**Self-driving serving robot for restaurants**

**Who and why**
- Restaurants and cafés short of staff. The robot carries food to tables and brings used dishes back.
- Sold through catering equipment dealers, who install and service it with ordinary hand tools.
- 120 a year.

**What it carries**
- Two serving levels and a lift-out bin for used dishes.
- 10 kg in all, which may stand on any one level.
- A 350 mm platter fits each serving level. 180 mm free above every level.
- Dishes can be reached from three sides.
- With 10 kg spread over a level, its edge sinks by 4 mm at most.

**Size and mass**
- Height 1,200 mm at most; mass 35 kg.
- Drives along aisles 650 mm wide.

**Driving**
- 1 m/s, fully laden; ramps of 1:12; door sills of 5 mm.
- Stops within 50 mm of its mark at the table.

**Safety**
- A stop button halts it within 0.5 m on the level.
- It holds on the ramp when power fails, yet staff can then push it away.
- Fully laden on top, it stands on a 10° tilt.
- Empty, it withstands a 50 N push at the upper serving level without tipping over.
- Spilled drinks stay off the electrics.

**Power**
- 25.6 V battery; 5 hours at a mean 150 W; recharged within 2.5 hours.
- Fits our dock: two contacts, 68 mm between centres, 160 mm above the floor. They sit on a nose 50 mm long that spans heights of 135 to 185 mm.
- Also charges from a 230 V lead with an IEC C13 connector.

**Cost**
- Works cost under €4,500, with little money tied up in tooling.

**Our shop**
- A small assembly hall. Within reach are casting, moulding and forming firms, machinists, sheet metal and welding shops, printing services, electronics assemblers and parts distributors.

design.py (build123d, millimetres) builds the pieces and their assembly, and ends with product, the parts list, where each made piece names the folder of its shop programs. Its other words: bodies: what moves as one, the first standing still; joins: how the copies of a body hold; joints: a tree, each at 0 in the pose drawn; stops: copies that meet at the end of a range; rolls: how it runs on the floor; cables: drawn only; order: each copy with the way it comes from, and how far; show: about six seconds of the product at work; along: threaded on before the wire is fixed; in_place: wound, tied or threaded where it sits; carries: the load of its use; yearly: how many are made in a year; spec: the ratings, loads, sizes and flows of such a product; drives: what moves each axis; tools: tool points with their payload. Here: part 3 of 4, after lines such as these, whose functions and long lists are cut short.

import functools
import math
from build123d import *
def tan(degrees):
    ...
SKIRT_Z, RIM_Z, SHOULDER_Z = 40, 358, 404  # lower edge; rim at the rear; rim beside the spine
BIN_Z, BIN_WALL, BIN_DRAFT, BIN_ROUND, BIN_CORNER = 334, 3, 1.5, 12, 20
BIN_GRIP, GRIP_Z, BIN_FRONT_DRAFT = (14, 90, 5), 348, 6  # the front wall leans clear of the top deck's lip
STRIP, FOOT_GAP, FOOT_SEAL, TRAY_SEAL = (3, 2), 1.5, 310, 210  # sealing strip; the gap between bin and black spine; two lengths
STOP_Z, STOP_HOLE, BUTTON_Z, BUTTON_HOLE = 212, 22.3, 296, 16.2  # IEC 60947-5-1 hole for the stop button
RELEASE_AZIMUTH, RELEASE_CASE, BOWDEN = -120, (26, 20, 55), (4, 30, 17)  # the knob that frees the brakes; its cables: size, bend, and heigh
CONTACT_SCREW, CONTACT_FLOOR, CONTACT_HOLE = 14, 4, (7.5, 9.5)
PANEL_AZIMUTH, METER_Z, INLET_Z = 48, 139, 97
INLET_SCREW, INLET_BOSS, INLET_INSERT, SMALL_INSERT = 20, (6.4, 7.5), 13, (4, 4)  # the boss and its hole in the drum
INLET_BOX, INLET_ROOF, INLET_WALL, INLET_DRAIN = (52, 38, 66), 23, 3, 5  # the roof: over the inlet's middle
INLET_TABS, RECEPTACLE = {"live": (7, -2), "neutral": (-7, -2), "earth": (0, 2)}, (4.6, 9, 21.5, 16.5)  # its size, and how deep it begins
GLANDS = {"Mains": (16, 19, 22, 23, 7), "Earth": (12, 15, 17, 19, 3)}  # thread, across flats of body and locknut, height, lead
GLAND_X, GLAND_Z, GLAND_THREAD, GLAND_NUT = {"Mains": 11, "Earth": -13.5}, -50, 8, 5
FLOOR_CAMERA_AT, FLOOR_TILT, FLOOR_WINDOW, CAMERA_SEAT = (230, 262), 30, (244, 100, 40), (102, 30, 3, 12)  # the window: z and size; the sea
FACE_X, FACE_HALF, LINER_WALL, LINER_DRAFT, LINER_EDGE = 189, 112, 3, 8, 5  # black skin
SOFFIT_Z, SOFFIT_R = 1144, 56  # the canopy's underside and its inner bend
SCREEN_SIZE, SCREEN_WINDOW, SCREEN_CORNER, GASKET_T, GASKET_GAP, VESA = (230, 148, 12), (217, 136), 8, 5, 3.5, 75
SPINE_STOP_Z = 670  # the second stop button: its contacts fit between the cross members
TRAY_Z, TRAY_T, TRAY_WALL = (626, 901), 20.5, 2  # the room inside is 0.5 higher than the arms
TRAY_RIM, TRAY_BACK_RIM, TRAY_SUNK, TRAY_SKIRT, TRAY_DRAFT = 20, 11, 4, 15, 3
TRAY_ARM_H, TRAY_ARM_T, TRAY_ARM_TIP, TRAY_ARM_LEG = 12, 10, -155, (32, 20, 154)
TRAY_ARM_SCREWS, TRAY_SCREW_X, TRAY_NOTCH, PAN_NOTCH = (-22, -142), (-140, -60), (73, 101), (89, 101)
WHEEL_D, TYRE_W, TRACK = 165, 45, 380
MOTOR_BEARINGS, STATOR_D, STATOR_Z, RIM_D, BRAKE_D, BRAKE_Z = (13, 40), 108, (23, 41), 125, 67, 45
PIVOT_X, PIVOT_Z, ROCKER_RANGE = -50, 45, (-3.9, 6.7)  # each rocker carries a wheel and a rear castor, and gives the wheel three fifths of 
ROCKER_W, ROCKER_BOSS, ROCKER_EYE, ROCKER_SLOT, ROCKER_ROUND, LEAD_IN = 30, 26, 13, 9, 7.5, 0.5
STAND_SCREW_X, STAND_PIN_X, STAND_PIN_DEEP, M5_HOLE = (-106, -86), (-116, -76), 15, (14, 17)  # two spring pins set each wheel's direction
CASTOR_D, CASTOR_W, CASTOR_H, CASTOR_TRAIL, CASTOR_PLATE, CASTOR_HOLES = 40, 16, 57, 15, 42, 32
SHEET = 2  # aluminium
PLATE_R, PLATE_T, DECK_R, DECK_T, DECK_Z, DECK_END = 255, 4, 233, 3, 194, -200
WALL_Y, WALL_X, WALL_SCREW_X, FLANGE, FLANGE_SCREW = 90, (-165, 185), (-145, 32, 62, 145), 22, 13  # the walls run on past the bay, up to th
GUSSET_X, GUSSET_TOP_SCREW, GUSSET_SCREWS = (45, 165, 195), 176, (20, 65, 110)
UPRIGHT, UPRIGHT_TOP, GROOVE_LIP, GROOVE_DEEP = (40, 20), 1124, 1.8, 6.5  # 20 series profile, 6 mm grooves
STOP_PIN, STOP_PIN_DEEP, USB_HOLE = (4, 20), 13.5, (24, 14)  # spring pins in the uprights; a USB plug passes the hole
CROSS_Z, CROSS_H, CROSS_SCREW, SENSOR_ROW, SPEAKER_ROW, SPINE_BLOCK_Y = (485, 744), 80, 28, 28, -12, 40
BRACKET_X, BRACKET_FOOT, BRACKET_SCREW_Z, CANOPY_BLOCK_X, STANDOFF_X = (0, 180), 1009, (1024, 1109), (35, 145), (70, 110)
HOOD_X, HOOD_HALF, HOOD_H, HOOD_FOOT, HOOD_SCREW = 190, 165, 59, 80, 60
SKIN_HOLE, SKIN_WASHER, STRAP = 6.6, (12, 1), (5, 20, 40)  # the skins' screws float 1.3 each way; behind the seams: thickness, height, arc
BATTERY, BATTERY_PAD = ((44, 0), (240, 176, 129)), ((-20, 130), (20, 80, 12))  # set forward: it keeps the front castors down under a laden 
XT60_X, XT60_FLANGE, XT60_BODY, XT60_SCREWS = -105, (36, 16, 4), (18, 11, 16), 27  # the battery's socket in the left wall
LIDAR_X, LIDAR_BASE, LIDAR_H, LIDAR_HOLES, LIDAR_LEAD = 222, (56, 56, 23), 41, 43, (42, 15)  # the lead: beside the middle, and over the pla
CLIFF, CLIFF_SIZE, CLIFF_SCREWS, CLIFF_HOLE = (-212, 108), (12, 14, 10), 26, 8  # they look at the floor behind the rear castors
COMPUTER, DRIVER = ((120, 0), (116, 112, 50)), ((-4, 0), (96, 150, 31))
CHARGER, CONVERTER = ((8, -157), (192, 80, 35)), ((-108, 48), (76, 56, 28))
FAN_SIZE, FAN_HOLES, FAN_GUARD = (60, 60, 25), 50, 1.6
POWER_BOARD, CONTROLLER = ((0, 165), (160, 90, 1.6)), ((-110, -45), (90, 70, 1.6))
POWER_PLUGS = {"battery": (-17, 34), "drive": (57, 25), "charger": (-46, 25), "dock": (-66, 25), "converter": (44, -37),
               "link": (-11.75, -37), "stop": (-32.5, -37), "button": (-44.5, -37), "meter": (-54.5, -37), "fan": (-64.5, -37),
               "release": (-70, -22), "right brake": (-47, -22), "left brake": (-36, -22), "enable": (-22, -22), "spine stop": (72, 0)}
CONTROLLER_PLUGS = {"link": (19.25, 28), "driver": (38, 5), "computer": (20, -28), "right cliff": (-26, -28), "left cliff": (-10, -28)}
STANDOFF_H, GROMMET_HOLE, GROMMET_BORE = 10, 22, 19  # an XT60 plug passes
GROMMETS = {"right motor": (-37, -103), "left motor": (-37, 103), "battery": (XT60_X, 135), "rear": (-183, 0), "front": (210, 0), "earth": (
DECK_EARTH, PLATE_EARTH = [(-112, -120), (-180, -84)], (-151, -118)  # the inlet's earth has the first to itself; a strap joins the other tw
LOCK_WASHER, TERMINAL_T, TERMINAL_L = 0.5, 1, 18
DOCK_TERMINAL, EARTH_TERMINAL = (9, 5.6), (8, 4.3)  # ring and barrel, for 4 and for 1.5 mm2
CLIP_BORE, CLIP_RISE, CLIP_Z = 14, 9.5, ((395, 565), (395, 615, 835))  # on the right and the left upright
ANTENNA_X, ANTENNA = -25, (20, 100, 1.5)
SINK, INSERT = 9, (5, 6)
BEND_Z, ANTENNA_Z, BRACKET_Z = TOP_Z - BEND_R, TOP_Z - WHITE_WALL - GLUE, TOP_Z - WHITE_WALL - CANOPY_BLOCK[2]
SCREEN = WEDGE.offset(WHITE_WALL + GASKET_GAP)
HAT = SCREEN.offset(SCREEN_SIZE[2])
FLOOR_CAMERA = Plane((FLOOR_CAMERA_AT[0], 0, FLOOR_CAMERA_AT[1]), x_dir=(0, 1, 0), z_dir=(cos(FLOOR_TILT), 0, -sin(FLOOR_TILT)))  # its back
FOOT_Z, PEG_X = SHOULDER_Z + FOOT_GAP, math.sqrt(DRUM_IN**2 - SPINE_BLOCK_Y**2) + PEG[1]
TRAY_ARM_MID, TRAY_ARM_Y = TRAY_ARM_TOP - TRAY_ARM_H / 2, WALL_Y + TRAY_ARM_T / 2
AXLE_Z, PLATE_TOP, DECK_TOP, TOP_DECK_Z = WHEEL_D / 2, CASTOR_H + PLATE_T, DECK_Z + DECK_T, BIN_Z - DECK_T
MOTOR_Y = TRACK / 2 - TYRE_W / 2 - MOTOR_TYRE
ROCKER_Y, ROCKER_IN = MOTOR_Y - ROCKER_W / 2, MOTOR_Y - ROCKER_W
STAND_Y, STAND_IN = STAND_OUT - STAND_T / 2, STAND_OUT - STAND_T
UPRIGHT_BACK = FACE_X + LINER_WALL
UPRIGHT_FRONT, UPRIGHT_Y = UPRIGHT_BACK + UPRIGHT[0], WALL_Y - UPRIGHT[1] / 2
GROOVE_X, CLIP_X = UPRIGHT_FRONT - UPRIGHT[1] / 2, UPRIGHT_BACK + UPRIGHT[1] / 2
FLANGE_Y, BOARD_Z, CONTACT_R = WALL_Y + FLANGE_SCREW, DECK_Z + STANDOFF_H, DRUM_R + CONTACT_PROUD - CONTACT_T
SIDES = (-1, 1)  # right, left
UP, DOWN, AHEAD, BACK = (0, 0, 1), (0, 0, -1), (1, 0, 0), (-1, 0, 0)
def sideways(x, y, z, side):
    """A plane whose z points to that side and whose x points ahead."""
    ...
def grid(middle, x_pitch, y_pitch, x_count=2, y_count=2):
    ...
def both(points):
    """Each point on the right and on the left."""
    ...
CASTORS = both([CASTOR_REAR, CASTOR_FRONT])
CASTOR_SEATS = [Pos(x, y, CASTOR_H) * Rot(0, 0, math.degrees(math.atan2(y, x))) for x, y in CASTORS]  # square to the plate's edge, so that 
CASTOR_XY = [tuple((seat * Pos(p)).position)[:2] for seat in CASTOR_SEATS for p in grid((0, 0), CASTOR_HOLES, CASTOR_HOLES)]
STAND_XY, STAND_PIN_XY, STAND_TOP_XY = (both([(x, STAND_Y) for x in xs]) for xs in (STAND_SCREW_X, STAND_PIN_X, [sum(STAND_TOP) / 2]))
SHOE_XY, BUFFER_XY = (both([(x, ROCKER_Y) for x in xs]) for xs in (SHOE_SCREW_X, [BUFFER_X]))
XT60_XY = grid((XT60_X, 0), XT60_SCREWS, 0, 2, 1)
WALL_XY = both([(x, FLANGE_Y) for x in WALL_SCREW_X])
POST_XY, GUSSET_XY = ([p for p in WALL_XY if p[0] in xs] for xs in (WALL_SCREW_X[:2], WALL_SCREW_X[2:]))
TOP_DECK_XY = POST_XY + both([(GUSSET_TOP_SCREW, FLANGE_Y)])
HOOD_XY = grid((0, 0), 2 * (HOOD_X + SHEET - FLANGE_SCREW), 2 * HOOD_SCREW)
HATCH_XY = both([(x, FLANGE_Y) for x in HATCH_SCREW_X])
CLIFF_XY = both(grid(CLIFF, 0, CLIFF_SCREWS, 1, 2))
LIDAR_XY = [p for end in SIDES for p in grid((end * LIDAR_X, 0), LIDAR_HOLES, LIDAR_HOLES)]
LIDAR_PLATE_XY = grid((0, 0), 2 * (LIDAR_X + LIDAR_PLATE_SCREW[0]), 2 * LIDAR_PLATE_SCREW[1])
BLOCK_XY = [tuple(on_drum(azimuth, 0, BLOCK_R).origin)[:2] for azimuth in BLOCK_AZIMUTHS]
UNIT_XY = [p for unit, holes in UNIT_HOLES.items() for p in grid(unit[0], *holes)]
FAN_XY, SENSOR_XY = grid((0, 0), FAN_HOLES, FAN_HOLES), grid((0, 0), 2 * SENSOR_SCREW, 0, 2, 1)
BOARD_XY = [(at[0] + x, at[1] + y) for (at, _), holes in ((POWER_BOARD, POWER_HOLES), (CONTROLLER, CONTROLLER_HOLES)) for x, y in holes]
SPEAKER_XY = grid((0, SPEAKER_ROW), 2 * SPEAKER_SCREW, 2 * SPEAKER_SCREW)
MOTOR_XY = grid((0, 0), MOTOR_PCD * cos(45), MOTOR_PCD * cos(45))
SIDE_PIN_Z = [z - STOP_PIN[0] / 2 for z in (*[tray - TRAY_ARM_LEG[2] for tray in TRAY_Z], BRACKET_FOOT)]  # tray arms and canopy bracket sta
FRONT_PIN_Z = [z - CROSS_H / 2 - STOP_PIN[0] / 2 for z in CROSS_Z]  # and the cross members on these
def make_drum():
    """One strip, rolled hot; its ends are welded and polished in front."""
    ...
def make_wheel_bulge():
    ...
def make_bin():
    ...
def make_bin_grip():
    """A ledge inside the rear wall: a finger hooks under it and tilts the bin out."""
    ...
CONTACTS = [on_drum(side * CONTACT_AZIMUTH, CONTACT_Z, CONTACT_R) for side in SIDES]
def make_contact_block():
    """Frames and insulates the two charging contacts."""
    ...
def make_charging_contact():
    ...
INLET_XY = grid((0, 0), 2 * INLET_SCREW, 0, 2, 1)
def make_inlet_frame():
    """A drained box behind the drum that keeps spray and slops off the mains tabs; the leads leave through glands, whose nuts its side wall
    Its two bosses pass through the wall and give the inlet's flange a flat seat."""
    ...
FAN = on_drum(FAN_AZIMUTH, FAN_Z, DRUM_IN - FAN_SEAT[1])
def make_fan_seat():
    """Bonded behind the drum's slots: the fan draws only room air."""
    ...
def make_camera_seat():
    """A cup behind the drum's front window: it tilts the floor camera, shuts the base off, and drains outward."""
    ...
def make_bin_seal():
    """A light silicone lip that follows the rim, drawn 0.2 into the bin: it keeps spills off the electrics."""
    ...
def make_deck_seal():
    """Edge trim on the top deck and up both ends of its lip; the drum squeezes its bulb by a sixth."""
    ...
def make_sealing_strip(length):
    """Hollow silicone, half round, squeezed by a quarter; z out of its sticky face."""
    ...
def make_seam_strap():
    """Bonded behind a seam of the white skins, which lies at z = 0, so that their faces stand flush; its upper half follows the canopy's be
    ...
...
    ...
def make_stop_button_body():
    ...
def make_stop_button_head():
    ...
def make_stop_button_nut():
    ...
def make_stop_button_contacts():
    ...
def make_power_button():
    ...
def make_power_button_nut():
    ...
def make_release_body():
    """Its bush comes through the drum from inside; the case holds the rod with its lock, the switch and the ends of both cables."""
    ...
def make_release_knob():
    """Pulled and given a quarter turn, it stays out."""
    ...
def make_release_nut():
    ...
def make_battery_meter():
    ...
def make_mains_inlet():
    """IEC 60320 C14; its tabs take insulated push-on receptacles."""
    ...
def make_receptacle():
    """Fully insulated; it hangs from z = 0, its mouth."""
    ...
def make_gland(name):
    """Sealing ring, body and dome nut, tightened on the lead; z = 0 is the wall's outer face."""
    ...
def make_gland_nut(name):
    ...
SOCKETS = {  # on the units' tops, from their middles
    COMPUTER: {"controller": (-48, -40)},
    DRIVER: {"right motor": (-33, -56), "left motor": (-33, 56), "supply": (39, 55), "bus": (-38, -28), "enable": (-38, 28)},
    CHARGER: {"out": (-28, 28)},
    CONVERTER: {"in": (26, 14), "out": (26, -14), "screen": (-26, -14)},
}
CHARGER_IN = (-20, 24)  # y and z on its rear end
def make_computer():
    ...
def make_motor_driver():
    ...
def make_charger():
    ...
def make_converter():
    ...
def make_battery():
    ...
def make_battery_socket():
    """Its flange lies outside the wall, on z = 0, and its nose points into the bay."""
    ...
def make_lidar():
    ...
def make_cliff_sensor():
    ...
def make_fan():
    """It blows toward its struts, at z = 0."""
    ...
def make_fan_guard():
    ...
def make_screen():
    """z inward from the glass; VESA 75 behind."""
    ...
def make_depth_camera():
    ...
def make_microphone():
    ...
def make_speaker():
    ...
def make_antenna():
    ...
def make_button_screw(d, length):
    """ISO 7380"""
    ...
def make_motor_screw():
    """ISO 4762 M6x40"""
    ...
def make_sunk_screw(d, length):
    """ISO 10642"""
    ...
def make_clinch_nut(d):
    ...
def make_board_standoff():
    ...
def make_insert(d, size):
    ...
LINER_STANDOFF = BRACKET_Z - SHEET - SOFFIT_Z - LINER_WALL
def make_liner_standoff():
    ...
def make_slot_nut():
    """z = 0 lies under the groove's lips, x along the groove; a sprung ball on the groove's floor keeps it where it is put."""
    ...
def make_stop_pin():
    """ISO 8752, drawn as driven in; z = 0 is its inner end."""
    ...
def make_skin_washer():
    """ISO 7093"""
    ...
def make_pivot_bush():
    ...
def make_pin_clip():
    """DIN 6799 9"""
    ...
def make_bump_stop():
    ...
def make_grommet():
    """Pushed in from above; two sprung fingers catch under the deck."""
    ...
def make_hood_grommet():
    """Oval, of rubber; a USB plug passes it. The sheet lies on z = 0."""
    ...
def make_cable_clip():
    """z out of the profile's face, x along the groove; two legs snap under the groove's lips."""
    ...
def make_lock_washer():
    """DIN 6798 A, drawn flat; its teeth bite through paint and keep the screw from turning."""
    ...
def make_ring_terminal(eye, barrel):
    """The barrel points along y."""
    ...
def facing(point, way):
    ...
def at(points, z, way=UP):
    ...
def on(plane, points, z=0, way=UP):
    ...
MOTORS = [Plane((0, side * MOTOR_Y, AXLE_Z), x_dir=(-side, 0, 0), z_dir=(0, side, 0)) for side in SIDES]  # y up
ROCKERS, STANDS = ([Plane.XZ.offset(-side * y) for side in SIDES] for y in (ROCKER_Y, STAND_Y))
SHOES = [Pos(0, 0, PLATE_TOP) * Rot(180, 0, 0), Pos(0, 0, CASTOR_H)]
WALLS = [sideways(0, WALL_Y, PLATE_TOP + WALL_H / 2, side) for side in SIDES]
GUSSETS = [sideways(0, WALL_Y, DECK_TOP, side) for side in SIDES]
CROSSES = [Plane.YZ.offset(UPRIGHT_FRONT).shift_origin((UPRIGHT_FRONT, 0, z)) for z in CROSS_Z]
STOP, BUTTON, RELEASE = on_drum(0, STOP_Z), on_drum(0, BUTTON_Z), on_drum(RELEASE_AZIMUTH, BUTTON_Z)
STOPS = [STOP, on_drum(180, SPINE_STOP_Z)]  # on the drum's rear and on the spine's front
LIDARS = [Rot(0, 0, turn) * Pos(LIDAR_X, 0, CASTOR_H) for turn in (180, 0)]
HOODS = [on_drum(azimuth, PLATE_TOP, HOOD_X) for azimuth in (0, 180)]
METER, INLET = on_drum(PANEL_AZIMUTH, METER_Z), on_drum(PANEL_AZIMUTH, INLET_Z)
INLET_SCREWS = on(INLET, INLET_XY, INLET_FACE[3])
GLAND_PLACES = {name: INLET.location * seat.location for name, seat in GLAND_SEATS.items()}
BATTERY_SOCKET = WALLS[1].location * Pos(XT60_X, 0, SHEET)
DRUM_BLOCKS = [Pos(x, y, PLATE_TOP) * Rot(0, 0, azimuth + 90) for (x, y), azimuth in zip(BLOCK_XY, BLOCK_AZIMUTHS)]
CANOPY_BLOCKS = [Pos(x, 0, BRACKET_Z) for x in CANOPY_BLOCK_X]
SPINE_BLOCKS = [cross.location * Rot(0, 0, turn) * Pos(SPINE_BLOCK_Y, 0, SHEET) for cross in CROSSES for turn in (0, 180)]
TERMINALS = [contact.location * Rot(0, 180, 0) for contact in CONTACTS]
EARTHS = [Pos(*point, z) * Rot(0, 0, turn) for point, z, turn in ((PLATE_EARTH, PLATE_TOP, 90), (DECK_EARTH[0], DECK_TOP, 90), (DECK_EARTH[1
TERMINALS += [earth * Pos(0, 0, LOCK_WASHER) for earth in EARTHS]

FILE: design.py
SKIN_SEATS = {"Drum": at(BLOCK_XY, CASTOR_H, DOWN), **{name: [block * facing((0, 0, -SHEET), DOWN) for block in blocks] for name, blocks in (("Spine", SPINE_BLOCKS), ("Canopy", CANOPY_BLOCKS))}}
STOP_PINS = [Plane(point, x_dir=DOWN, z_dir=way).offset(-STOP_PIN_DEEP).location for side in SIDES for point, way in (
    *[((GROOVE_X, side * WALL_Y, z), (0, side, 0)) for z in SIDE_PIN_Z], *[((UPRIGHT_FRONT, side * UPRIGHT_Y, z), AHEAD) for z in FRONT_PIN_Z])]
CLIPS = [Plane((CLIP_X, side * (WALL_Y - UPRIGHT[1]), z), x_dir=UP, z_dir=(0, -side, 0)).location for side, heights in zip(SIDES, CLIP_Z) for z in heights]

GROOVES = {  # where screws go into the uprights: a point on the profile's face, the way that it looks, and the thickness that is clamped
    "Gusset": ([((GROOVE_X, side * WALL_Y, DECK_TOP + z), (0, side, 0)) for side in SIDES for z in GUSSET_SCREWS], SHEET),
    "Cross member": ([((UPRIGHT_FRONT, side * UPRIGHT_Y, z + end * CROSS_SCREW), AHEAD) for z in CROSS_Z for side in SIDES for end in SIDES], SHEET),
    "Screen bracket": ([((UPRIGHT_FRONT, side * UPRIGHT_Y, z), AHEAD) for side in SIDES for z in HAT_SCREW_Z], SHEET),
    "Canopy bracket": ([((GROOVE_X, side * WALL_Y, z), (0, side, 0)) for side in SIDES for z in BRACKET_SCREW_Z], SHEET),
    "Tray arm": ([((GROOVE_X, side * WALL_Y, tray + z), (0, side, 0)) for side in SIDES for tray in TRAY_Z for z in TRAY_ARM_SCREWS], TRAY_ARM_T),
    "Skin": ([((UPRIGHT_BACK, side * UPRIGHT_Y, tray + TRAY_ARM_MID), BACK) for tray in TRAY_Z for side in SIDES], LINER_WALL),
}


def in_grooves(name, rise=None):
    spots, thickness = GROOVES[name]
    return [Plane(point, x_dir=UP, z_dir=way).offset(thickness if rise is None else rise).location for point, way in spots]


SLOT_NUTS = [place for name in GROOVES for place in in_grooves(name, -GROOVE_LIP)]
SCREWS = {  # button heads, ISO 7380: thread, length, places
    "Castor": (4, 6, at(CASTOR_XY, CASTOR_H - 2, DOWN)),
    "Stand": (5, 16, at(STAND_XY, CASTOR_H, DOWN)),
    "Shoe": (5, 12, at(SHOE_XY, CASTOR_H, DOWN)),
    "Socket": (3, 6, on(WALLS[1], XT60_XY, 0, DOWN)),
    "Wall": (5, 8, at(WALL_XY, CASTOR_H, DOWN)),
    "Floor": (4, 6, at(CLIFF_XY + HOOD_XY, PLATE_TOP + SHEET)),
    "Lidar": (3, 8, at(LIDAR_XY, CASTOR_H - SHEET, DOWN)),
    "Lidar plate": (4, 6, at(LIDAR_PLATE_XY, CASTOR_H - SHEET, DOWN)),
    "Hatch": (4, 12, at(HATCH_XY, CASTOR_H - SHEET, DOWN)),  # they start before the pads touch
    "Earth": (4, 8, [terminal * Pos(0, 0, TERMINAL_T) for terminal in TERMINALS[2:]]),
    "Unit": (4, 8, at(UNIT_XY, DECK_TOP + SHEET)),
    "Fan": (4, 35, on(FAN, FAN_XY, -FAN_SIZE[2] - FAN_GUARD, DOWN)),
    "Board": (3, 6, at(BOARD_XY, BOARD_Z + POWER_BOARD[1][2])),
    "Deck": (5, 10, at(GUSSET_XY, DECK_TOP + SHEET)),
    "Contact": (4, 10, [place for contact in CONTACTS for place in on(contact, [(end * CONTACT_SCREW, 0) for end in SIDES], -CONTACT_FLOOR, DOWN)]),
    "Terminal": (4, 6, [terminal * Pos(0, 0, TERMINAL_T + LOCK_WASHER) for terminal in TERMINALS[:2]]),
    "Speaker": (3, 6, on(CROSSES[0], SPEAKER_XY, SHEET + 2)),
    "Sensor": (3, 8, [place for cross in CROSSES for place in on(cross, [(x, SENSOR_ROW) for x, _ in SENSOR_XY], 0, DOWN)] + on(FLOOR_CAMERA, SENSOR_XY, -CAMERA_SEAT[2], DOWN)),
    "Screen": (4, 8, on(HAT, grid((0, 0), VESA, VESA), SHEET)),
    **{name: (4, 12 if name == "Drum" else 8, [seat * Pos(0, 0, SKIN_WASHER[1]) for seat in seats]) for name, seats in SKIN_SEATS.items()},
    "Liner": (4, 8, at([(x, 0) for x in STANDOFF_X], SOFFIT_Z, DOWN)),
    "Tray": (4, 8, [place for z in TRAY_Z for place in at(TRAY_XY, z - TRAY_T, DOWN)]),
    **{name: (5, 16 if name == "Tray arm" else 8, in_grooves(name)) for name in GROOVES},
}
LOCKED = ("Castor", "Stand", "Shoe", "Wall", "Floor", "Lidar plate", "Hatch", "Unit", "Deck", "Gusset", "Cross member", "Screen bracket", "Canopy bracket", "Tray arm")  # thread lock cracks ABS, so the skins' screws go dry


def screw_name(name):
    return f"{name} screw" + ", thread lock" * (name in LOCKED)


def screws(name):
    d, length, places = SCREWS[name]
    return copies(make_button_screw(d, length), places)


def copies(piece, places):
    return [(place.location if isinstance(place, Plane) else place) * piece for place in places]


# ================================================================ cables
def cable(d, finish, *corners, bodies=(), bend=0):
    """A run from corner to corner, with bends of a little over three diameters, or wider. bodies: those that carry its first points."""
    corners = [Vector(corner) for corner in corners]
    ways = [(b - a).normalized() for a, b in zip(corners, corners[1:])]
    through = [(corners[0], ways[0])]
    for corner, before, after in zip(corners[1:], ways, ways[1:]):
        back = max(bend, 3.2 * d) * tan(before.get_angle(after) / 2)
        through += [(corner - before * back, before), (corner + after * back, after)]
    through.append((corners[-1], ways[-1]))
    return {"d": d, "finish": finish, "through": [[body, rounded(point), rounded(way)] for body, (point, way) in zip([*bodies, *["chassis"] * len(through)], through)]}


def rounded(vector):
    return [round(v, 4) + 0.0 for v in vector]


def over(z, start, *then):
    """Up from a plug to the height z, across, and down into another."""
    return [start, *[(*tuple(point)[:2], z) for point in (start, *then)], then[-1]]


def plug(name, unit=POWER_BOARD, aside=0):
    x, y = {POWER_BOARD: POWER_PLUGS, CONTROLLER: CONTROLLER_PLUGS, **SOCKETS}[unit][name]
    return (unit[0][0] + x + aside, unit[0][1] + y, DECK_TOP + unit[1][2] - 3 if unit in SOCKETS else BOARD_Z + unit[1][2])


def port(y, z=36, end=1):
    """On the computer's front face, or with end -1 on its back."""
    return (COMPUTER[0][0] + end * COMPUTER[1][0] / 2, y, DECK_TOP + z)


def climb(start, x, y, top):
    """From a port of the computer to an upright, and up through its clips."""
    return [port(start), (x, *port(start)[1:]), (x, y, RIM_Z), (x, y, top)]


def spot(place, *point):
    return ((place.location if isinstance(place, Plane) else place) * Pos(*point)).position


def cables():
    lug, earth_lug = ((0, TERMINAL_L, barrel / 2 + 0.2) for _, barrel in (DOCK_TERMINAL, EARTH_TERMINAL))
    lead, lane, tabs = PLATE_TOP + LIDAR_LEAD[1], HOOD_X - 12, -sum(RECEPTACLE[2:])
    pack, strap, rear, front = (GROMMETS[name] for name in ("battery", "earth", "rear", "front"))
    near, far = CLIP_X - 2, CLIP_X + 3.5  # side by side in the clips
    microphone, camera = (z + SENSOR_ROW for z in CROSS_Z)
    speaker, back, gland = CROSS_Z[0] + SPEAKER_ROW, UPRIGHT_FRONT + SHEET, PLATE_TOP + WALL_H / 2
    (mains_x, earth_x), (mains_d, earth_d), mouth = GLAND_X.values(), [size[-1] for size in GLANDS.values()], INLET_ROOF - GLAND_THREAD
    charger = (CHARGER[0][0] - CHARGER[1][0] / 2 + 3, CHARGER[0][1] + CHARGER_IN[0], DECK_TOP + CHARGER_IN[1])
    plate_lug, inlet_lug, deck_lug = (spot(terminal, *earth_lug) for terminal in TERMINALS[2:])
    earth_rise = spot(INLET, earth_x, inlet_lug.Z - INLET_Z, GLAND_Z)
    fan, floor = spot(FAN, 0, FAN_SIZE[1] / 2, -5), spot(FLOOR_CAMERA, 0, 0, -22)
    runs = [
        cable(8, "red rubber", (BATTERY[0][0] - BATTERY[1][0] / 2 - 3, 0, gland), (pack[0], 0, gland), spot(BATTERY_SOCKET, 0, 0, -SHEET)),
        cable(8, "red rubber", spot(BATTERY_SOCKET, 0, 0, XT60_BODY[2] / 2), *over(298, (*pack, gland), plug("battery"))),
        cable(4.5, "red rubber", *over(285, spot(TERMINALS[0], *lug), plug("dock", aside=3.6))),
        cable(4.5, "black rubber", *over(275, spot(TERMINALS[1], *lug), (-205, 90), plug("dock", aside=-3.6))),
        cable(mains_d, "black rubber", spot(INLET, mains_x, mouth, GLAND_Z), spot(INLET, mains_x, charger[2] - INLET_Z, GLAND_Z), charger),  # live, neutral and earth
        *[cable(2.5, f"{colour} rubber", spot(INLET, *tab, tabs), spot(INLET, *tab, GLAND_Z + aside), spot(INLET, mains_x, mouth, GLAND_Z + aside))
          for tab, colour, aside in zip(INLET_TABS.values(), ("brown", "blue", "green"), (0, -2.5, 2.5))],
        cable(earth_d, "green rubber", spot(INLET, *INLET_TABS["earth"], tabs), spot(INLET, *INLET_TABS["earth"], tabs - 7), spot(INLET, earth_x, 6, GLAND_Z),
              earth_rise, (earth_rise.X, inlet_lug.Y, inlet_lug.Z), inlet_lug),
        cable(earth_d, "green rubber", deck_lug, (*strap, deck_lug.Z), (*strap, plate_lug.Z), plate_lug),
        cable(6, "red rubber", *over(320, plug("out", CHARGER), (0, 0), plug("charger"))),
        cable(7, "red rubber", *over(275, plug("drive"), (62, 122), plug("supply", DRIVER))),
        cable(4, "red rubber", *over(286, plug("converter"), (36, 80), plug("in", CONVERTER))),
        cable(4, "yellow rubber", plug("out", CONVERTER), (*plug("out", CONVERTER)[:2], DECK_TOP + 43), port(plug("out", CONVERTER)[1], 43, -1)),
        cable(5, "grey rubber", *over(268, plug("link"), plug("link", CONTROLLER))),
        cable(3, "grey rubber", *over(245, plug("driver", CONTROLLER), plug("bus", DRIVER))),
        cable(2.5, "yellow rubber", *over(277, plug("enable"), (-18, 80), plug("enable", DRIVER))),
        cable(4, "grey rubber", *over(268, plug("computer", CONTROLLER), plug("controller", COMPUTER))),
        cable(5, "yellow rubber", spot(STOP, 0, 0, -47), *over(255, spot(STOP, 0, 0, -66), plug("stop"))),
        cable(4, "yellow rubber", *over(254, plug("spine stop"), (72, 76), (165, 66), (185, 40), (185, -40), (CLIP_X, -63.5, SPINE_STOP_Z - 80)),
              spot(STOPS[1], 0, -35, -63.5), spot(STOPS[1], 0, 0, -63.5), spot(STOPS[1], 0, 0, -47)),
        cable(3, "grey rubber", spot(BUTTON, 0, 0, -34), spot(BUTTON, 0, 0, -60), (*plug("button")[:2], BUTTON_Z), plug("button")),
        cable(3, "grey rubber", *over(250, spot(RELEASE, 0, -RELEASE_CASE[1] / 2, -40), plug("release"))),
        *[cable(1.6, finish, spot(METER, 2 * end - 16, 0, -21), *over(245 + 2 * end, spot(METER, 2 * end - 16, 0, -27), (-200, -110 + 3 * end), plug("meter", aside=1.25 * end)))
          for end, finish in zip(SIDES, ("red rubber", "black rubber"))],
        cable(2.5, "black rubber", *over(303, fan, (60, -80), plug("fan"))),
        cable(4, "black rubber", (-LIDAR_X, -LIDAR_BASE[1] / 2, lead), (-LIDAR_X, -LIDAR_LEAD[0], lead), (rear[0] + 1, -LIDAR_LEAD[0], lead), (rear[0] + 1, -LIDAR_LEAD[0], 120),
              (rear[0] + 1, 3, 160), (rear[0] + 1, 3, DECK_TOP + 39), port(-14, 39, -1)),
        cable(4, "black rubber", (LIDAR_X, LIDAR_BASE[1] / 2, lead), (LIDAR_X, LIDAR_LEAD[0], lead), (lane, LIDAR_LEAD[0], lead), (lane, LIDAR_LEAD[0], 125), (*front, 160), (*front, DECK_TOP + 18), port(0, 18)),
        cable(4, "black rubber", FLOOR_CAMERA.origin, floor, (floor.X, -24, 245), (floor.X, *port(-24, 18)[1:]), port(-24, 18)),
        cable(6, "black rubber", *climb(0, near, 57.5, HAT.origin.Z - 65), (near, 0, HAT.origin.Z + 5), HAT.origin),
        cable(3.5, "yellow rubber", *over(262, plug("screen", CONVERTER), (near - 1.3, 63.2, HAT.origin.Z - 50)), (near - 1.3, 9, HAT.origin.Z + 5), HAT.origin + Vector(0, 9, 0)),
        cable(4, "black rubber", *climb(24, far, 58.5, camera - 80), (far + 8, 0, camera - 30), (far + 8, 0, camera), (back, 0, camera)),
        cable(3, "black rubber", *climb(-24, near, -58.5, speaker - 45), (far + 4, 0, speaker + 10), (far + 4, 0, microphone), (back, 0, microphone)),
        cable(3, "black rubber", *climb(-40, far, -58.5, speaker - 35), (back - 12, -40, speaker), (back - 12, -11, speaker)),
        cable(2, "black rubber", *climb(40, CLIP_X, 65, BRACKET_Z - 10), (ANTENNA_X, 40, BRACKET_Z - 10), (ANTENNA_X, 40, ANTENNA_Z - ANTENNA[2])),
    ]
    for side, name, brake in zip(SIDES, ("right", "left"), (256, 240)):
        (x, y), rocker, cliff, low = GROMMETS[f"{name} motor"], [f"{name} rocker"] * 2, side * CLIFF[1], PLATE_TOP + 3.5
        shaft, pull, beside, knob = side * (MOTOR_Y - 4), AXLE_Z + BOWDEN[2], (x + 3, y + 6 * side), [spot(RELEASE, 6 * side, 0, -depth) for depth in (RELEASE_CASE[2], 115)]
        runs += [
            cable(7, "black rubber", (-1.3, shaft, AXLE_Z), (-1.3, y, AXLE_Z), *over(255, (x, y, 145), plug(f"{name} motor", DRIVER)), bodies=rocker),
            cable(2.5, "blue rubber", (3.6, shaft, AXLE_Z), (3.6, y, AXLE_Z), *over(brake, (x + 7, y, 145), (-24, 132), plug(f"{name} brake")), bodies=rocker),
            cable(BOWDEN[0], "black plastic", (0, side * MOTOR_Y, pull), (0, beside[1], pull), (*beside, 165), (*beside, BUTTON_Z), *knob[::-1], bodies=rocker, bend=BOWDEN[1]),
            cable(2.5, "grey rubber", (CLIFF[0] + CLIFF_SIZE[0] / 2, cliff, low), (-lane, cliff, low), (-lane, cliff, 130), *over(224, (rear[0] + 0.5 + 5 * side, -3, 170), plug(f"{name} cliff", CONTROLLER))),
        ]
    return runs


# ================================================================ lists for the product
def named(name, *numbers):
    return [f"{name}-{k}" for k in numbers]


def every(name, count, first=1):
    return named(name, *range(first, first + count))


def put(names, way=UP, travel=30):
    return {"put": names.split(", ") if isinstance(names, str) else names, "from": rounded(way), "travel": travel}


def group(name, first, *steps):
    return {"group": name, "steps": [{"put": [first]}, *steps]}


def set_in(name, places, travel, first=1):
    """Puts copies in along their own z; those that point the same way go in one step."""
    ways = {}
    for number, place in enumerate(places, first):
        ways.setdefault(tuple(rounded(Plane(place).z_dir)), []).append(f"{name}-{number}")
    return [put(names, way, travel) for way, names in ways.items()]


def drive_in(name, first=1, count=None, travel=None):
    _, length, places = SCREWS[name]
    return set_in(screw_name(name), places[first - 1:][:count], travel or length + 2, first)


def made(name, material, finish):
    return {name: {"folder": name.lower().replace(" ", "_"), "material": material, "finish": finish}}


def bought(name, material, finish, grams, *threads, **words):
    return {"bought": name, "material": material, "finish": finish, "grams": grams, **({"threads": [t for some in threads for t in some]} if threads else {}), **words}


def thread(d, points, start, end, male=False, pitch=None):
    pitch = pitch or {3: 0.5, 4: 0.7, 5: 0.8, 6: 1, 16: 1, 22: 1.5}[d]
    return [{"male": male, "d": d, "pitch": pitch, "from": [x, y, start], "to": [x, y, end]} for x, y in points]


def motor_parts(k):
    """What stands still and what turns in hub motor k."""
    return (named("Hub motor stator", k) + named("Wheel encoder", k) + named("Brake magnet", k) + every("Wheel bearing inner ring", 2, 2 * k - 1),
            named("Hub motor rotor", k) + named("Brake disc", k) + named("Tyre", k) + every("Wheel bearing outer ring", 2, 2 * k - 1))


def drive_steps(k, side, name):
    """Builds one rocker with its motor on its stand, and sets the whole on the bottom plate; the shoe and its castor follow from below."""
    out, into = (0, side, 0), (0, -side, 0)
    return [
        group(f"{name} rocker", f"Rocker-{k}", put(named("Pivot bush", 2 * k - 1), (0, -1, 0), 14), put(named("Pivot bush", 2 * k), (0, 1, 0), 14)),
        group(f"{name} drive", f"Pivot stand-{k}", put(f"Pivot pin-{k}", into, 55), put(every("Stand pin", 2, 2 * k - 1), DOWN, 18), put(f"@{name} rocker", out, 40), put(f"Pin clip-{k}", DOWN, 20),
              put(sum(motor_parts(k), []), out, 10), put(every("Motor screw, thread lock", 4, 4 * k - 3), into, 42)),
        put(f"@{name} drive", UP, 200), *drive_in("Stand", 2 * k - 1, 2), put(f"Castor shoe-{k}", DOWN), *drive_in("Shoe", 2 * k - 1, 2),
    ]


HUB_MOTOR = "brushless hub motor 6.5 inch, 24 V 5 A, 5 N m rated, 12 N m peak, 180 rpm, direct drive, with 4096-count encoder, Hall sensors and spring-applied brake 3 N m, 24 V 6 W, with hand release by Bowden cable"
CASTOR = "swivel castor, top plate 42 x 42, 40 x 16 polyurethane on ball bearings, 40 kg"
STOP_BUTTON = "emergency stop button with long neck and dished 40 mm head, 22 mm hole, twist release, 2 NC"
POWER_BUTTON = "latching push switch 16 mm, 36 V 3 A, 1 NO"
RELEASE_KNOB = "twist-lock pull knob for two Bowden cables, 16 mm panel bush, 10 mm stroke, with position switch 36 V 3 A, 1 NC"
GLAND_NAMES = {"Mains": "cable gland M16 x 1.5 with locknut, cable 4.5 to 10 mm, nylon, IP68", "Earth": "cable gland M12 x 1.5 with locknut and reducing seal, cable 1 to 5 mm, nylon, IP68"}
BLOCKS = every("Skin block", len(DRUM_BLOCKS)) + every("Spine block", len(SPINE_BLOCKS)) + every("Canopy block", len(CANOPY_BLOCKS))
FAN_INSERTS = every("Insert", len(FAN_XY), len(BLOCKS) + 1)
DRIVES = list(zip((1, 2), SIDES, ("right", "left")))
CORNERS = list(enumerate(("right rear", "right front", "left rear", "left front"), 1))
CASTOR_SCREWS = every(screw_name("Castor"), len(CASTOR_XY))
OVER_WHEEL = [name for k, name in enumerate(CASTOR_SCREWS) if CASTOR_XY[k][0] > CASTORS[k // 4][0] + CASTOR_TRAIL]  # the fork is swung aside to tighten these
AXIS = [(0, 0)]

if __name__ == "__main__":
    assembly = Compound(children=[
        Pos(0, 0, CASTOR_H) * make_bottom_plate(),  # Bottom plate-1
        *copies(make_castor_plate(), CASTOR_SEATS),  # Castor plate
        *copies(make_castor_fork(), [Pos(x, y, CASTOR_H) for x, y in CASTORS]),  # Castor fork
        *copies(make_castor_wheel(), [Pos(x, y, CASTOR_H) for x, y in CASTORS]),  # Castor wheel
        *screws("Castor"),  # Castor screw, thread lock
        *copies(make_pivot_stand(), STANDS),  # Pivot stand
        *copies(make_stop_pin(), at(STAND_PIN_XY, PLATE_TOP + STAND_PIN_DEEP, DOWN)),  # Stand pin
        *screws("Stand"),  # Stand screw, thread lock
        *copies(make_rocker(), ROCKERS),  # Rocker
        *copies(make_castor_shoe(), SHOES),  # Castor shoe
        *screws("Shoe"),  # Shoe screw, thread lock
        *copies(make_pivot_bush(), [sideways(PIVOT_X, 0, PIVOT_Z, end).offset(end * side * ROCKER_Y + ROCKER_W / 2) for side in SIDES for end in SIDES]),  # Pivot bush
        *copies(make_pivot_pin(), [sideways(PIVOT_X, STAND_IN, PIVOT_Z, side) for side in SIDES]),  # Pivot pin
        *copies(make_pin_clip(), [Plane((PIVOT_X, side * (STAND_IN + PIN_CLIP), PIVOT_Z), x_dir=UP, z_dir=(0, side, 0)) for side in SIDES]),  # Pin clip
        *copies(make_motor_stator(), MOTORS),  # Hub motor stator
        *copies(make_wheel_encoder(), MOTORS),  # Wheel encoder
        *copies(make_bearing_inner_ring(), [motor.offset(z) for motor in MOTORS for z in MOTOR_BEARINGS]),  # Wheel bearing inner ring
        *copies(make_bearing_outer_ring(), [motor.offset(z) for motor in MOTORS for z in MOTOR_BEARINGS]),  # Wheel bearing outer ring
        *copies(make_motor_rotor(), MOTORS),  # Hub motor rotor
        *copies(make_brake_magnet(), MOTORS),  # Brake magnet
        *copies(make_brake_disc(), MOTORS),  # Brake disc
        *copies(make_tyre(), MOTORS),  # Tyre
        *copies(make_motor_screw(), [place for motor in MOTORS for place in on(motor, MOTOR_XY, -ROCKER_W, DOWN)]),  # Motor screw, thread lock
        *copies(make_bump_stop(), at(BUFFER_XY, PLATE_TOP, DOWN)),  # Bump stop
        *copies(make_sunk_screw(4, 12), at(STAND_TOP_XY, DECK_TOP)),  # Column screw
        *copies(make_side_wall(), WALLS),  # Side wall
        *copies(make_clinch_nut(5), at(WALL_XY, PLATE_TOP + SHEET) + at(WALL_XY, DECK_Z - SHEET, DOWN)),  # Wall nut
        *screws("Wall"),  # Wall screw, thread lock
        BATTERY_SOCKET * make_battery_socket(),  # Battery socket-1
        *screws("Socket"),  # Socket screw
        Pos(*BATTERY[0], CASTOR_H) * make_battery(),  # Battery-1
        Pos(0, 0, CASTOR_H - SHEET) * make_battery_hatch(),  # Battery hatch-1
        *screws("Hatch"),  # Hatch screw, thread lock
        *copies(make_battery_pad(), [Pos(x, 0, DECK_Z - BATTERY_PAD[1][2]) for x in BATTERY_PAD[0]]),  # Battery pad
        *copies(make_lidar(), LIDARS),  # Lidar
        *copies(make_lidar_plate(), [lidar * Pos(0, 0, -SHEET) for lidar in LIDARS]),  # Lidar plate
        *screws("Lidar plate"),  # Lidar plate screw, thread lock
        *screws("Lidar"),  # Lidar screw
        *copies(make_lidar_hood(), HOODS),  # Lidar hood
        *copies(make_hood_grommet(), [hood.location * Pos(LIDAR_LEAD) for hood in HOODS]),  # Hood grommet
        *copies(make_cliff_sensor(), [Pos(x, y, PLATE_TOP) for x, y in both([CLIFF])]),  # Cliff sensor
        *screws("Floor"),  # Floor screw, thread lock
        *copies(make_lock_washer(), EARTHS),  # Earth washer
        *copies(make_ring_terminal(*DOCK_TERMINAL), TERMINALS[:2]),  # Ring terminal
        *copies(make_ring_terminal(*EARTH_TERMINAL), TERMINALS[2:]),  # Earth terminal
        *screws("Earth"),  # Earth screw
        Pos(0, 0, DECK_Z) * make_middle_deck(),  # Middle deck-1
        *copies(make_grommet(), at(GROMMETS.values(), DECK_TOP)),  # Grommet
        Pos(*COMPUTER[0], DECK_TOP) * make_computer(),  # Computer-1
        Pos(*DRIVER[0], DECK_TOP) * make_motor_driver(),  # Motor driver-1
        Pos(*CHARGER[0], DECK_TOP) * make_charger(),  # Charger-1
        Pos(*CONVERTER[0], DECK_TOP) * make_converter(),  # Converter-1
        *screws("Unit"),  # Unit screw, thread lock
        *copies(make_clinch_nut(4), at(UNIT_XY + DECK_EARTH, DECK_Z, DOWN)),  # Deck nut
        *copies(make_board_standoff(), at(BOARD_XY, DECK_Z)),  # Board standoff
        Pos(*POWER_BOARD[0], BOARD_Z) * make_power_board(),  # Power board-1
        Pos(*CONTROLLER[0], BOARD_Z) * make_controller_board(),  # Controller board-1
        *screws("Board"),  # Board screw
        *copies(make_post(), [Pos(x, y, DECK_TOP) for x, y in POST_XY]),  # Post
        GUSSETS[0].location * make_right_gusset(),  # Right gusset-1
        GUSSETS[1].location * make_left_gusset(),  # Left gusset-1
        *copies(make_clinch_nut(4), at(TOP_DECK_XY[-2:], TOP_DECK_Z - SHEET, DOWN)),  # Gusset nut
        *screws("Deck"),  # Deck screw, thread lock
        Pos(0, 0, TOP_DECK_Z) * make_top_deck(),  # Top deck-1
        Pos(0, 0, TOP_DECK_Z) * make_deck_seal(),  # Deck seal-1
        *copies(make_sunk_screw(4, 12), at(TOP_DECK_XY, BIN_Z)),  # Top deck screw
        *copies(make_upright(), [Pos(UPRIGHT_BACK + UPRIGHT[0] / 2, side * UPRIGHT_Y, DECK_TOP) for side in SIDES]),  # Upright
        *copies(make_slot_nut(), SLOT_NUTS),  # Slot nut
        *copies(make_stop_pin(), STOP_PINS),  # Stop pin
        *screws("Gusset"),  # Gusset screw, thread lock
        *copies(make_cable_clip(), CLIPS),  # Cable clip
        *copies(make_cross_member(), CROSSES),  # Cross member
        *screws("Cross member"),  # Cross member screw, thread lock
        CROSSES[0].location * Pos(0, SPEAKER_ROW, SHEET) * make_speaker(),  # Speaker-1
        *copies(make_clinch_nut(3), on(CROSSES[0], SPEAKER_XY, 0, DOWN)),  # Speaker nut
        *screws("Speaker"),  # Speaker screw
        CROSSES[0].location * Pos(0, SENSOR_ROW, SHEET) * make_microphone(),  # Microphone-1
        CROSSES[1].location * Pos(0, SENSOR_ROW, SHEET) * make_depth_camera(),  # Depth camera-1
        FLOOR_CAMERA.location * make_depth_camera(),  # Depth camera-2
        FLOOR_CAMERA.location * make_camera_seat(),  # Camera seat-1
        *screws("Sensor"),  # Sensor screw
        HAT.location * make_screen_bracket(),  # Screen bracket-1
        SCREEN.location * make_screen(),  # Touch screen-1

        SCREEN.offset(-GASKET_T).location * make_screen_gasket(),  # Screen gasket-1
        *screws("Screen"),  # Screen screw
        *screws("Screen bracket"),  # Screen bracket screw, thread lock
        Pos(0, 0, BRACKET_Z) * Rot(180, 0, 0) * make_canopy_bracket(),  # Canopy bracket-1
        *copies(make_clinch_nut(4), [Pos(x, 0, BRACKET_Z) for x in STANDOFF_X]),  # Bracket nut
        *copies(make_liner_standoff(), [Pos(x, 0, BRACKET_Z - SHEET) for x in STANDOFF_X]),  # Liner standoff
        *screws("Canopy bracket"),  # Canopy bracket screw, thread lock
        *copies(make_tray_arm(), [Plane((0, side * TRAY_ARM_Y + TRAY_ARM_T / 2, z), x_dir=AHEAD, z_dir=(0, -1, 0)) for side in SIDES for z in TRAY_Z]),  # Tray arm
        *screws("Tray arm"),  # Tray arm screw, thread lock
        Location() * make_drum(),  # Drum-1
        *copies(make_wheel_bulge(), [Rot(0, 0, turn) for turn in (0, 180)]),  # Wheel bulge
        *copies(make_skin_block(), DRUM_BLOCKS),  # Skin block
        *copies(make_spine_block(), SPINE_BLOCKS),  # Spine block
        *copies(make_canopy_block(), CANOPY_BLOCKS),  # Canopy block
        *copies(make_seam_strap(), [Pos(0, 0, z) for z in (SHOULDER_Z, BEND_Z)]),  # Seam strap
        *copies(make_insert(4, INSERT), [block * Rot(180, 0, 0) for block in DRUM_BLOCKS + SPINE_BLOCKS + CANOPY_BLOCKS] + on(FAN, FAN_XY, 0, DOWN)),  # Insert
        *copies(make_skin_washer(), sum(SKIN_SEATS.values(), [])),  # Skin washer
        *screws("Drum"),  # Drum screw
        FAN.location * make_fan_seat(),  # Fan seat-1
        FAN.offset(-FAN_SIZE[2]).location * make_fan(),  # Fan-1
        FAN.offset(-FAN_SIZE[2] - FAN_GUARD).location * make_fan_guard(),  # Fan guard-1
        *screws("Fan"),  # Fan screw
        Location() * make_contact_block(),  # Contact block-1
        *copies(make_charging_contact(), CONTACTS),  # Charging contact
        *screws("Contact"),  # Contact screw
        *copies(make_lock_washer(), [terminal * Pos(0, 0, TERMINAL_T) for terminal in TERMINALS[:2]]),  # Terminal washer
        *screws("Terminal"),  # Terminal screw
        *copies(make_stop_button_body(), STOPS),  # Emergency stop body
        *copies(make_stop_button_head(), STOPS),  # Emergency stop head
        *copies(make_stop_button_nut(), STOPS),  # Emergency stop nut
        *copies(make_stop_button_contacts(), STOPS),  # Emergency stop contacts
        BUTTON.location * make_power_button(),  # Power button-1
        BUTTON.location * make_power_button_nut(),  # Power button nut-1
        RELEASE.location * make_release_body(),  # Brake release body-1
        RELEASE.location * make_release_knob(),  # Brake release knob-1
        RELEASE.location * make_release_nut(),  # Brake release nut-1
        METER.location * make_battery_meter(),  # Battery meter-1
        INLET.location * make_mains_inlet(),  # Mains inlet-1
        *copies(make_receptacle(), [INLET.location * Pos(x, y, -RECEPTACLE[3]) for x, y in INLET_TABS.values()]),  # Receptacle
        INLET.location * make_inlet_frame(),  # Inlet frame-1
        GLAND_PLACES["Mains"] * make_gland("Mains"),  # Mains gland-1
        GLAND_PLACES["Mains"] * make_gland_nut("Mains"),  # Mains gland nut-1
        GLAND_PLACES["Earth"] * make_gland("Earth"),  # Earth gland-1
        GLAND_PLACES["Earth"] * make_gland_nut("Earth"),  # Earth gland nut-1
        *copies(make_insert(3, SMALL_INSERT), on(INLET, INLET_XY, -INLET_INSERT, DOWN)),  # Inlet insert
        *copies(make_sunk_screw(3, 16), INLET_SCREWS),  # Inlet screw
        Location() * make_bin_seal(),  # Bin seal-1
        Location() * make_bin(),  # Bin-1
        Pos(0, 0, GRIP_Z) * make_bin_grip(),  # Bin grip-1
        Location() * make_outer_spine(),  # Outer spine-1
        Location() * make_canopy_top(),  # Canopy top-1
        Pos(ANTENNA_X, 0, ANTENNA_Z) * Rot(180, 0, 0) * make_antenna(),  # Antenna-1
        *screws("Spine"),  # Spine screw
        *screws("Canopy"),  # Canopy screw
        Location() * make_inner_spine(),  # Inner spine-1
        Location() * make_canopy_liner(),  # Canopy liner-1
        Plane((FACE_X + LINER_WALL / 2, 0, FOOT_Z), x_dir=AHEAD, z_dir=DOWN).location * make_sealing_strip(FOOT_SEAL),  # Foot seal-1
        *copies(make_sealing_strip(TRAY_SEAL), [Plane((FACE_X + 0.2, 0, z - STRIP[0]), x_dir=UP, z_dir=BACK) for z in TRAY_Z]),  # Tray seal
        *screws("Skin"),  # Skin screw
        *screws("Liner"),  # Liner screw
        *copies(make_tray_top(), [Pos(0, 0, z) for z in TRAY_Z]),  # Tray top
        *copies(make_tray_underside(), [Pos(0, 0, z) for z in TRAY_Z]),  # Tray underside
        *copies(make_rim_bead(), [Pos(0, 0, z) for z in TRAY_Z]),  # Rim bead
        *screws("Tray"),  # Tray screw
    ])


product = {
    "name": "Restaurant serving robot",
    "yearly": 120,
    "pieces": {
        **{name: entry for names, material, finish in (
            ("Drum, Wheel bulge, Outer spine, Canopy top, Skin block, Spine block, Canopy block, Seam strap", "ABS", "white plastic"),
            ("Bin, Bin grip, Inner spine, Canopy liner, Tray top, Tray underside, Fan seat, Camera seat", "ABS", "black plastic"),
            ("Inlet frame", "ABS V0", "black plastic"),
            ("Contact block", "PA12", "white plastic"),
            ("Charging contact", "brass C360", "brass"),
            ("Bottom plate, Castor shoe", "mild steel S235", "black paint"),
            ("Tray arm", "structural steel S355", "black paint"),
            ("Post", "free-cutting steel 11SMnPb30", "zinc steel"),
            ("Side wall, Middle deck, Top deck, Right gusset, Left gusset, Cross member, Screen bracket, Canopy bracket", "aluminium 5052-H32", "aluminium"),
            ("Lidar hood, Lidar plate, Battery hatch", "aluminium 5052-H32", "black paint"),
            ("Rocker, Pivot stand", "aluminium 6061-T6", "aluminium"),
            ("Upright", "aluminium 6063-T6", "aluminium"),
            ("Pivot pin", "stainless steel 303", "stainless steel"),
            ("Battery pad, Screen gasket", "foam", "black foam"),
            ("Power board, Controller board", "FR4", "green"),
        ) for piece in names.split(", ") for name, entry in made(piece, material, finish).items()},
        "Hub motor stator": bought(HUB_MOTOR, "steel", "steel", 1000, thread(6, MOTOR_XY, 0, 12)),
        "Wheel encoder": bought(HUB_MOTOR, "FR4", "green", 10),
        "Wheel bearing inner ring": bought(HUB_MOTOR, "bearing steel", "steel", 15),
        "Wheel bearing outer ring": bought(HUB_MOTOR, "bearing steel", "steel", 25),
        "Hub motor rotor": bought(HUB_MOTOR, "aluminium", "black paint", 730),
        "Brake magnet": bought(HUB_MOTOR, "steel", "steel", 160),
        "Brake disc": bought(HUB_MOTOR, "steel", "steel", 35),
        "Tyre": bought(HUB_MOTOR, "rubber", "black rubber", 380),
        "Castor plate": bought(CASTOR, "zinc steel", "blackened steel", 35),
        "Castor fork": bought(CASTOR, "zinc steel", "blackened steel", 45),
        "Castor wheel": bought(CASTOR, "polyurethane", "dark grey plastic", 22),
        "Pivot bush": bought("flanged plain bush 12 x 14 x 12, flange 20, plastic", "filled pa6 with solid lubricant", "dark grey plastic", 0.9),
        "Pin clip": {"bought": "DIN6799 9"},
        "Bump stop": bought("rubber buffer 15 x 15, one stud M4 x 10", "rubber", "black rubber", 6, thread(4, AXIS, 0, 10, male=True)),
        "Battery": bought("LiFePO4 battery 25.6 V 30 Ah with protection board (BMS) and thermistor", "plastic", "blue plastic", 7000),
        "Battery socket": bought("XT60 panel connector, male, 30 A, flange 36 x 16 with two M3 nuts 27 apart", "pa6", "yellow plastic", 8, thread(3, grid((0, 0), XT60_SCREWS, 0, 2, 1), 0, XT60_FLANGE[2])),
        "Lidar": bought("lidar scanner, 360 degrees, 12 m, 5 V 2 W, USB", "plastic", "black plastic", 110, thread(3, grid((0, 0), LIDAR_HOLES, LIDAR_HOLES), 0, 7)),
        "Cliff sensor": bought("infrared cliff sensor, 20 to 150 mm, 3.3 V, switched output", "plastic", "black plastic", 4),
        "Computer": bought("fanless computer 3.5 GHz, 12 V 35 W, with Wi-Fi, audio amplifier and USB-C DisplayPort, foot mounting", "aluminium", "dark grey paint", 650),
        "Motor driver": bought("two-channel servo driver for hub motors, 24 V, 15 A a channel, CAN, encoder, Hall and 24 V enable inputs", "aluminium", "black paint", 420),
        "Charger": bought("enclosed LiFePO4 charger, 230 V AC in with fuse, 29.2 V 15 A out", "aluminium", "aluminium", 850),
        "Converter": bought("DC-DC converter 24 V to 12 V 8 A, two output sockets", "aluminium", "aluminium", 190),
        "Fan": bought("fan 60 x 25, 24 V 2 W", "PBT", "black plastic", 55),
        "Fan guard": bought("wire finger guard, 60 mm", "mild steel", "chrome", 10),
        "Touch screen": bought("touch screen 10.1 inch, 12 V 6 W by DC jack, picture and touch by USB-C, VESA 75", "glass and aluminium", "black glass", 420, thread(4, grid((0, 0), VESA, VESA), SCREEN_SIZE[2], SCREEN_SIZE[2] - 7)),
        "Depth camera": bought("depth camera, USB, 5 V 2 W", "aluminium", "black paint", 70, thread(3, SENSOR_XY, 0, 7)),
        "Microphone": bought("twin microphone module, USB, 5 V", "plastic", "black plastic", 15, thread(3, SENSOR_XY, 0, 7)),
        "Speaker": bought("speaker 40 mm, 4 ohm 3 W", "steel", "black paint", 40),
        "Antenna": bought("self-adhesive Wi-Fi antenna, 2.4 and 5 GHz", "FR4", "black plastic", 5),
        "Emergency stop body": bought(STOP_BUTTON, "pa6", "dark grey plastic", 14, thread(22, AXIS, -15, 0, male=True)),
        "Emergency stop head": bought(STOP_BUTTON, "pa6", "#b01410 plastic", 14),
        "Emergency stop nut": bought(STOP_BUTTON, "pa6", "grey plastic", 4, thread(22, AXIS, panel_back(29) - 6, panel_back(29))),
        "Emergency stop contacts": bought(STOP_BUTTON, "pa6", "grey plastic", 28),
        "Power button": bought(POWER_BUTTON, "stainless steel", "blackened steel", 14, thread(16, AXIS, -16, 0, male=True)),
        "Power button nut": bought(POWER_BUTTON, "brass", "nickel", 3, thread(16, AXIS, panel_back(22) - 3, panel_back(22))),
        "Brake release body": bought(RELEASE_KNOB, "zinc", "zinc steel", 60, thread(16, AXIS, -5, 5, male=True), thread(6, AXIS, 5, 14, male=True)),
        "Brake release knob": bought(RELEASE_KNOB, "pa6", "black plastic", 8, thread(6, AXIS, 5, 15)),
        "Brake release nut": bought(RELEASE_KNOB, "brass", "nickel", 3, thread(16, AXIS, 0, 3)),
        "Battery meter": bought("panel battery meter 8 to 70 V, snap-in, 5 mm panel", "ABS", "black plastic", 20),
        "Mains inlet": bought("IEC 60320 C14 mains inlet, 10 A, six-sided flange 50 x 29 with two screws 40 apart, 6.3 mm tabs", "pa6", "black plastic", 14),
        "Receptacle": bought("fully insulated push-on receptacle 6.3 x 0.8 mm, 1.5-2.5 mm2", "brass, tinned, in pa6", "blue plastic", 1),
        **{f"{name} gland": bought(GLAND_NAMES[name], "pa6", "light grey plastic", 0.4 * size, thread(size, AXIS, -GLAND_THREAD, 0, male=True, pitch=1.5)) for name, (size, *_) in GLANDS.items()},
        **{f"{name} gland nut": bought(GLAND_NAMES[name], "pa6", "light grey plastic", 1, thread(size, AXIS, -INLET_WALL - GLAND_NUT, -INLET_WALL, pitch=1.5)) for name, (size, *_) in GLANDS.items()},
        "Ring terminal": bought("crimp ring terminal M4, 4-6 mm2", "copper, tinned", "tin", 1.5),
        "Earth terminal": bought("crimp ring terminal M4, 1-1.5 mm2", "copper, tinned", "tin", 0.6),
        **dict.fromkeys(("Earth washer", "Terminal washer"), bought("serrated lock washer M4, DIN 6798 A", "spring steel", "zinc steel", 0.12)),
        "Cable clip": bought("snap-in cable clip for 20 series profile, slot 6, bundles to 14 mm", "pa6", "black plastic", 1.5),
        "Grommet": bought("snap-in nylon cable bushing for a 22 mm hole, 19 mm bore, 3 mm panel", "pa6", "black plastic", 1.1),
        "Hood grommet": bought("oval rubber grommet for a 26 x 14 slot, 2 mm panel", "rubber", "black rubber", 1.2),
        "Slot nut": bought("T-slot nut for 20 series profile, slot 6, M5, with spring ball, steel", "mild steel", "zinc steel", 3, thread(5, AXIS, 1.2, -3.6)),
        **dict.fromkeys(("Stop pin", "Stand pin"), bought("slotted spring pin ISO 8752 4 x 20, heavy duty", "spring steel", "blackened steel", 1.2)),
        "Skin washer": bought("large washer ISO7093 M4, 12 x 1", "mild steel", "zinc steel", 0.8),
        "Liner standoff": bought("male-female hexagon standoff M4 x 16 + 6, 7 across flats, brass", "brass", "brass", 7,
                                 thread(4, AXIS, 0, 6, male=True), thread(4, AXIS, -LINER_STANDOFF, 8 - LINER_STANDOFF)),
        "Wall nut": {"bought": "CLINCH M5"},
        **{name: {"bought": "CLINCH M4"} for name in ("Deck nut", "Gusset nut", "Bracket nut")},
        "Speaker nut": {"bought": "CLINCH M3"},
        "Board standoff": {"bought": f"STANDOFF M3x{STANDOFF_H}"},
        "Insert": {"bought": f"INSERT M4x{INSERT[1]}"},
        "Inlet insert": {"bought": f"INSERT M3x{SMALL_INSERT[1]}"},
        "Inlet screw": {"bought": "ISO10642 M3x16"},
        "Bin seal": bought("self-adhesive silicone V lip seal, 8 wide, for gaps of 1 to 4", "silicone", "black rubber", 17),
        "Deck seal": bought("adhesive-lined silicone edge trim with 6 mm bulb, for a 3 mm panel, 1,260 long", "silicone", "black rubber", 40),
        "Rim bead": bought("two-part methacrylate resin adhesive for ABS, self-levelling, black, 50 ml", "resin", "black plastic", 50),
        **{name: bought(f"self-adhesive hollow silicone D strip 3 x 2, {length} long", "silicone", "black rubber", length / 250) for name, length in (("Foot seal", FOOT_SEAL), ("Tray seal", TRAY_SEAL))},
        "Motor screw, thread lock": {"bought": "ISO4762 M6x40"},
        **{name: {"bought": "ISO10642 M4x12"} for name in ("Column screw", "Top deck screw")},
        **{screw_name(name): {"bought": f"ISO7380 M{d}x{length}"} for name, (d, length, _) in SCREWS.items()},
    },
    "bodies": {
        "chassis": ["Bottom plate-1"],
        **{f"{name} rocker": named("Rocker", k) + every("Pivot bush", 2, 2 * k - 1) + every("Motor screw, thread lock", 4, 4 * k - 3) + motor_parts(k)[0]
           + named("Castor shoe", k) + every(screw_name("Shoe"), 2, 2 * k - 1) + named("Castor plate", 2 * k - 1) + CASTOR_SCREWS[8 * k - 8:8 * k - 4] for k, _, name in DRIVES},
        **{f"{name} wheel": motor_parts(k)[1] for k, _, name in DRIVES},
        **{f"{name} fork": named("Castor fork", k) for k, name in CORNERS},
        **{f"{name} castor": named("Castor wheel", k) for k, name in CORNERS},
    },
    "joins": [[piece, base, how] for pieces, base, how in (
        (every("Wheel bulge", 2) + every("Skin block", 4) + ["Contact block-1", "Inlet frame-1", "Fan seat-1", "Camera seat-1", "Seam strap-1", "Bin seal-1"], "Drum-1", "glue"),
        (every("Spine block", 4) + ["Seam strap-2", "Canopy top-1"], "Outer spine-1", "glue"),
        (every("Canopy block", 2) + ["Seam strap-2", "Antenna-1"], "Canopy top-1", "glue"),
        (["Bin grip-1"], "Bin-1", "glue"),
        (["Foot seal-1", "Tray seal-1"], "Inner spine-1", "glue"),
        (["Tray seal-2"], "Canopy liner-1", "glue"),
        *[(named("Tray underside", k) + named("Rim bead", k), f"Tray top-{k}", "glue") for k in (1, 2)],
        *[(named("Rim bead", k), f"Tray underside-{k}", "glue") for k in (1, 2)],
        (["Deck seal-1"], "Top deck-1", "glue"),
        (every("Receptacle", 3), "Mains inlet-1", "press"),
        (every("Battery pad", 2), "Middle deck-1", "glue"),
        (["Screen gasket-1"], "Touch screen-1", "glue"),
        *[(named("Insert", k), block, "press") for k, block in enumerate(BLOCKS, 1)],  # the inserts are set hot
        (FAN_INSERTS, "Fan seat-1", "press"),
        *[(every("Stop pin", 5, 5 * k - 4), f"Upright-{k}", "press") for k in (1, 2)],
        (every("Inlet insert", 2), "Inlet frame-1", "press"),
        *[(every("Wall nut", 4, 4 * k - 3) + every("Wall nut", 4, 4 * k + 5), f"Side wall-{k}", "press") for k in (1, 2)],  # all nuts and standoffs in sheet are clinched
        *[(every("Pivot bush", 2, 2 * k - 1), f"Rocker-{k}", "press") for k in (1, 2)],  # sold oversize for an H7 bore, drawn as fitted
        *[(named("Pivot pin", k) + every("Stand pin", 2, 2 * k - 1), f"Pivot stand-{k}", "press") for k in (1, 2)],
        (every("Stand pin", 4), "Bottom plate-1", "press"),
        *[(named("Gusset nut", k), f"{name.title()} gusset-1", "press") for k, _, name in DRIVES],
        (every("Deck nut", len(UNIT_XY + DECK_EARTH)) + every("Board standoff", len(BOARD_XY)), "Middle deck-1", "press"),
        (every("Speaker nut", 4), "Cross member-1", "press"),
        (every("Bracket nut", 2), "Canopy bracket-1", "press"),
        (["Battery meter-1"], "Drum-1", "snap"),
        (every("Grommet", len(GROMMETS)), "Middle deck-1", "snap"),
        (every("Cable clip", 2), "Upright-1", "snap"),
        (every("Cable clip", 3, 3), "Upright-2", "snap"),
        (["Bin-1"], "Top deck-1", "rests"),  # its grip tilts it out over the rear rim
    ) for piece in pieces],
    "joints": [  # the floor sets the rockers: a wheel rises above 0 on a sill, and its castor below 0; the ends of a 1:12 ramp ask for 3.8 each way
        *[{"name": f"{name} suspension", "type": "hinge", "on": "chassis", "moves": f"{name} rocker", "at": [PIVOT_X, side * ROCKER_Y, PIVOT_Z], "axis": [0, -1, 0], "range": list(ROCKER_RANGE)} for _, side, name in DRIVES],
        *[{"name": f"{name} drive", "type": "hinge", "on": f"{name} rocker", "moves": f"{name} wheel", "at": [0, side * TRACK / 2, AXLE_Z], "axis": [0, 1, 0]} for _, side, name in DRIVES],
        *[{"name": f"{name} swivel", "type": "hinge", "on": name.replace("rear", "rocker") if "rear" in name else "chassis", "moves": f"{name} fork", "at": [*CASTORS[k - 1], CASTOR_H], "axis": [0, 0, 1]} for k, name in CORNERS],
        *[{"name": f"{name} roll", "type": "hinge", "on": f"{name} fork", "moves": f"{name} castor", "at": rounded(Vector(*CASTORS[k - 1], CASTOR_H) + CASTOR_AXLE), "axis": [0, 1, 0]} for k, name in CORNERS],
    ],
    "stops": [{"joint": f"{name} suspension", "at": angle, "between": [f"Rocker-{k}", other]} for k, _, name in DRIVES for angle, other in zip(ROCKER_RANGE, (f"Bump stop-{k}", "Bottom plate-1"))],
    "drives": [{"joint": f"{name} drive", "by": [f"Hub motor stator-{k}", f"Hub motor rotor-{k}"], "rated": 5, "peak": 12, "speed": 700, "brake": True} for k, _, name in DRIVES],  # held to 1 m/s and 1 m/s2
    "rolls": {"along": [1, 0, 0], "wheels": [[f"{name} drive", f"Tyre-{k}"] for k, _, name in DRIVES] + [[f"{name} roll", f"Castor wheel-{k}"] for k, name in CORNERS]},
    "tools": [{"on": "Tray top-2", "at": [0, 0, TRAY_Z[1] - TRAY_SUNK], "payload_kg": 10}],
    "carries": [{"on": [level], "newtons": 100} for level in ("Tray top-1", "Tray top-2", "Bin-1")],
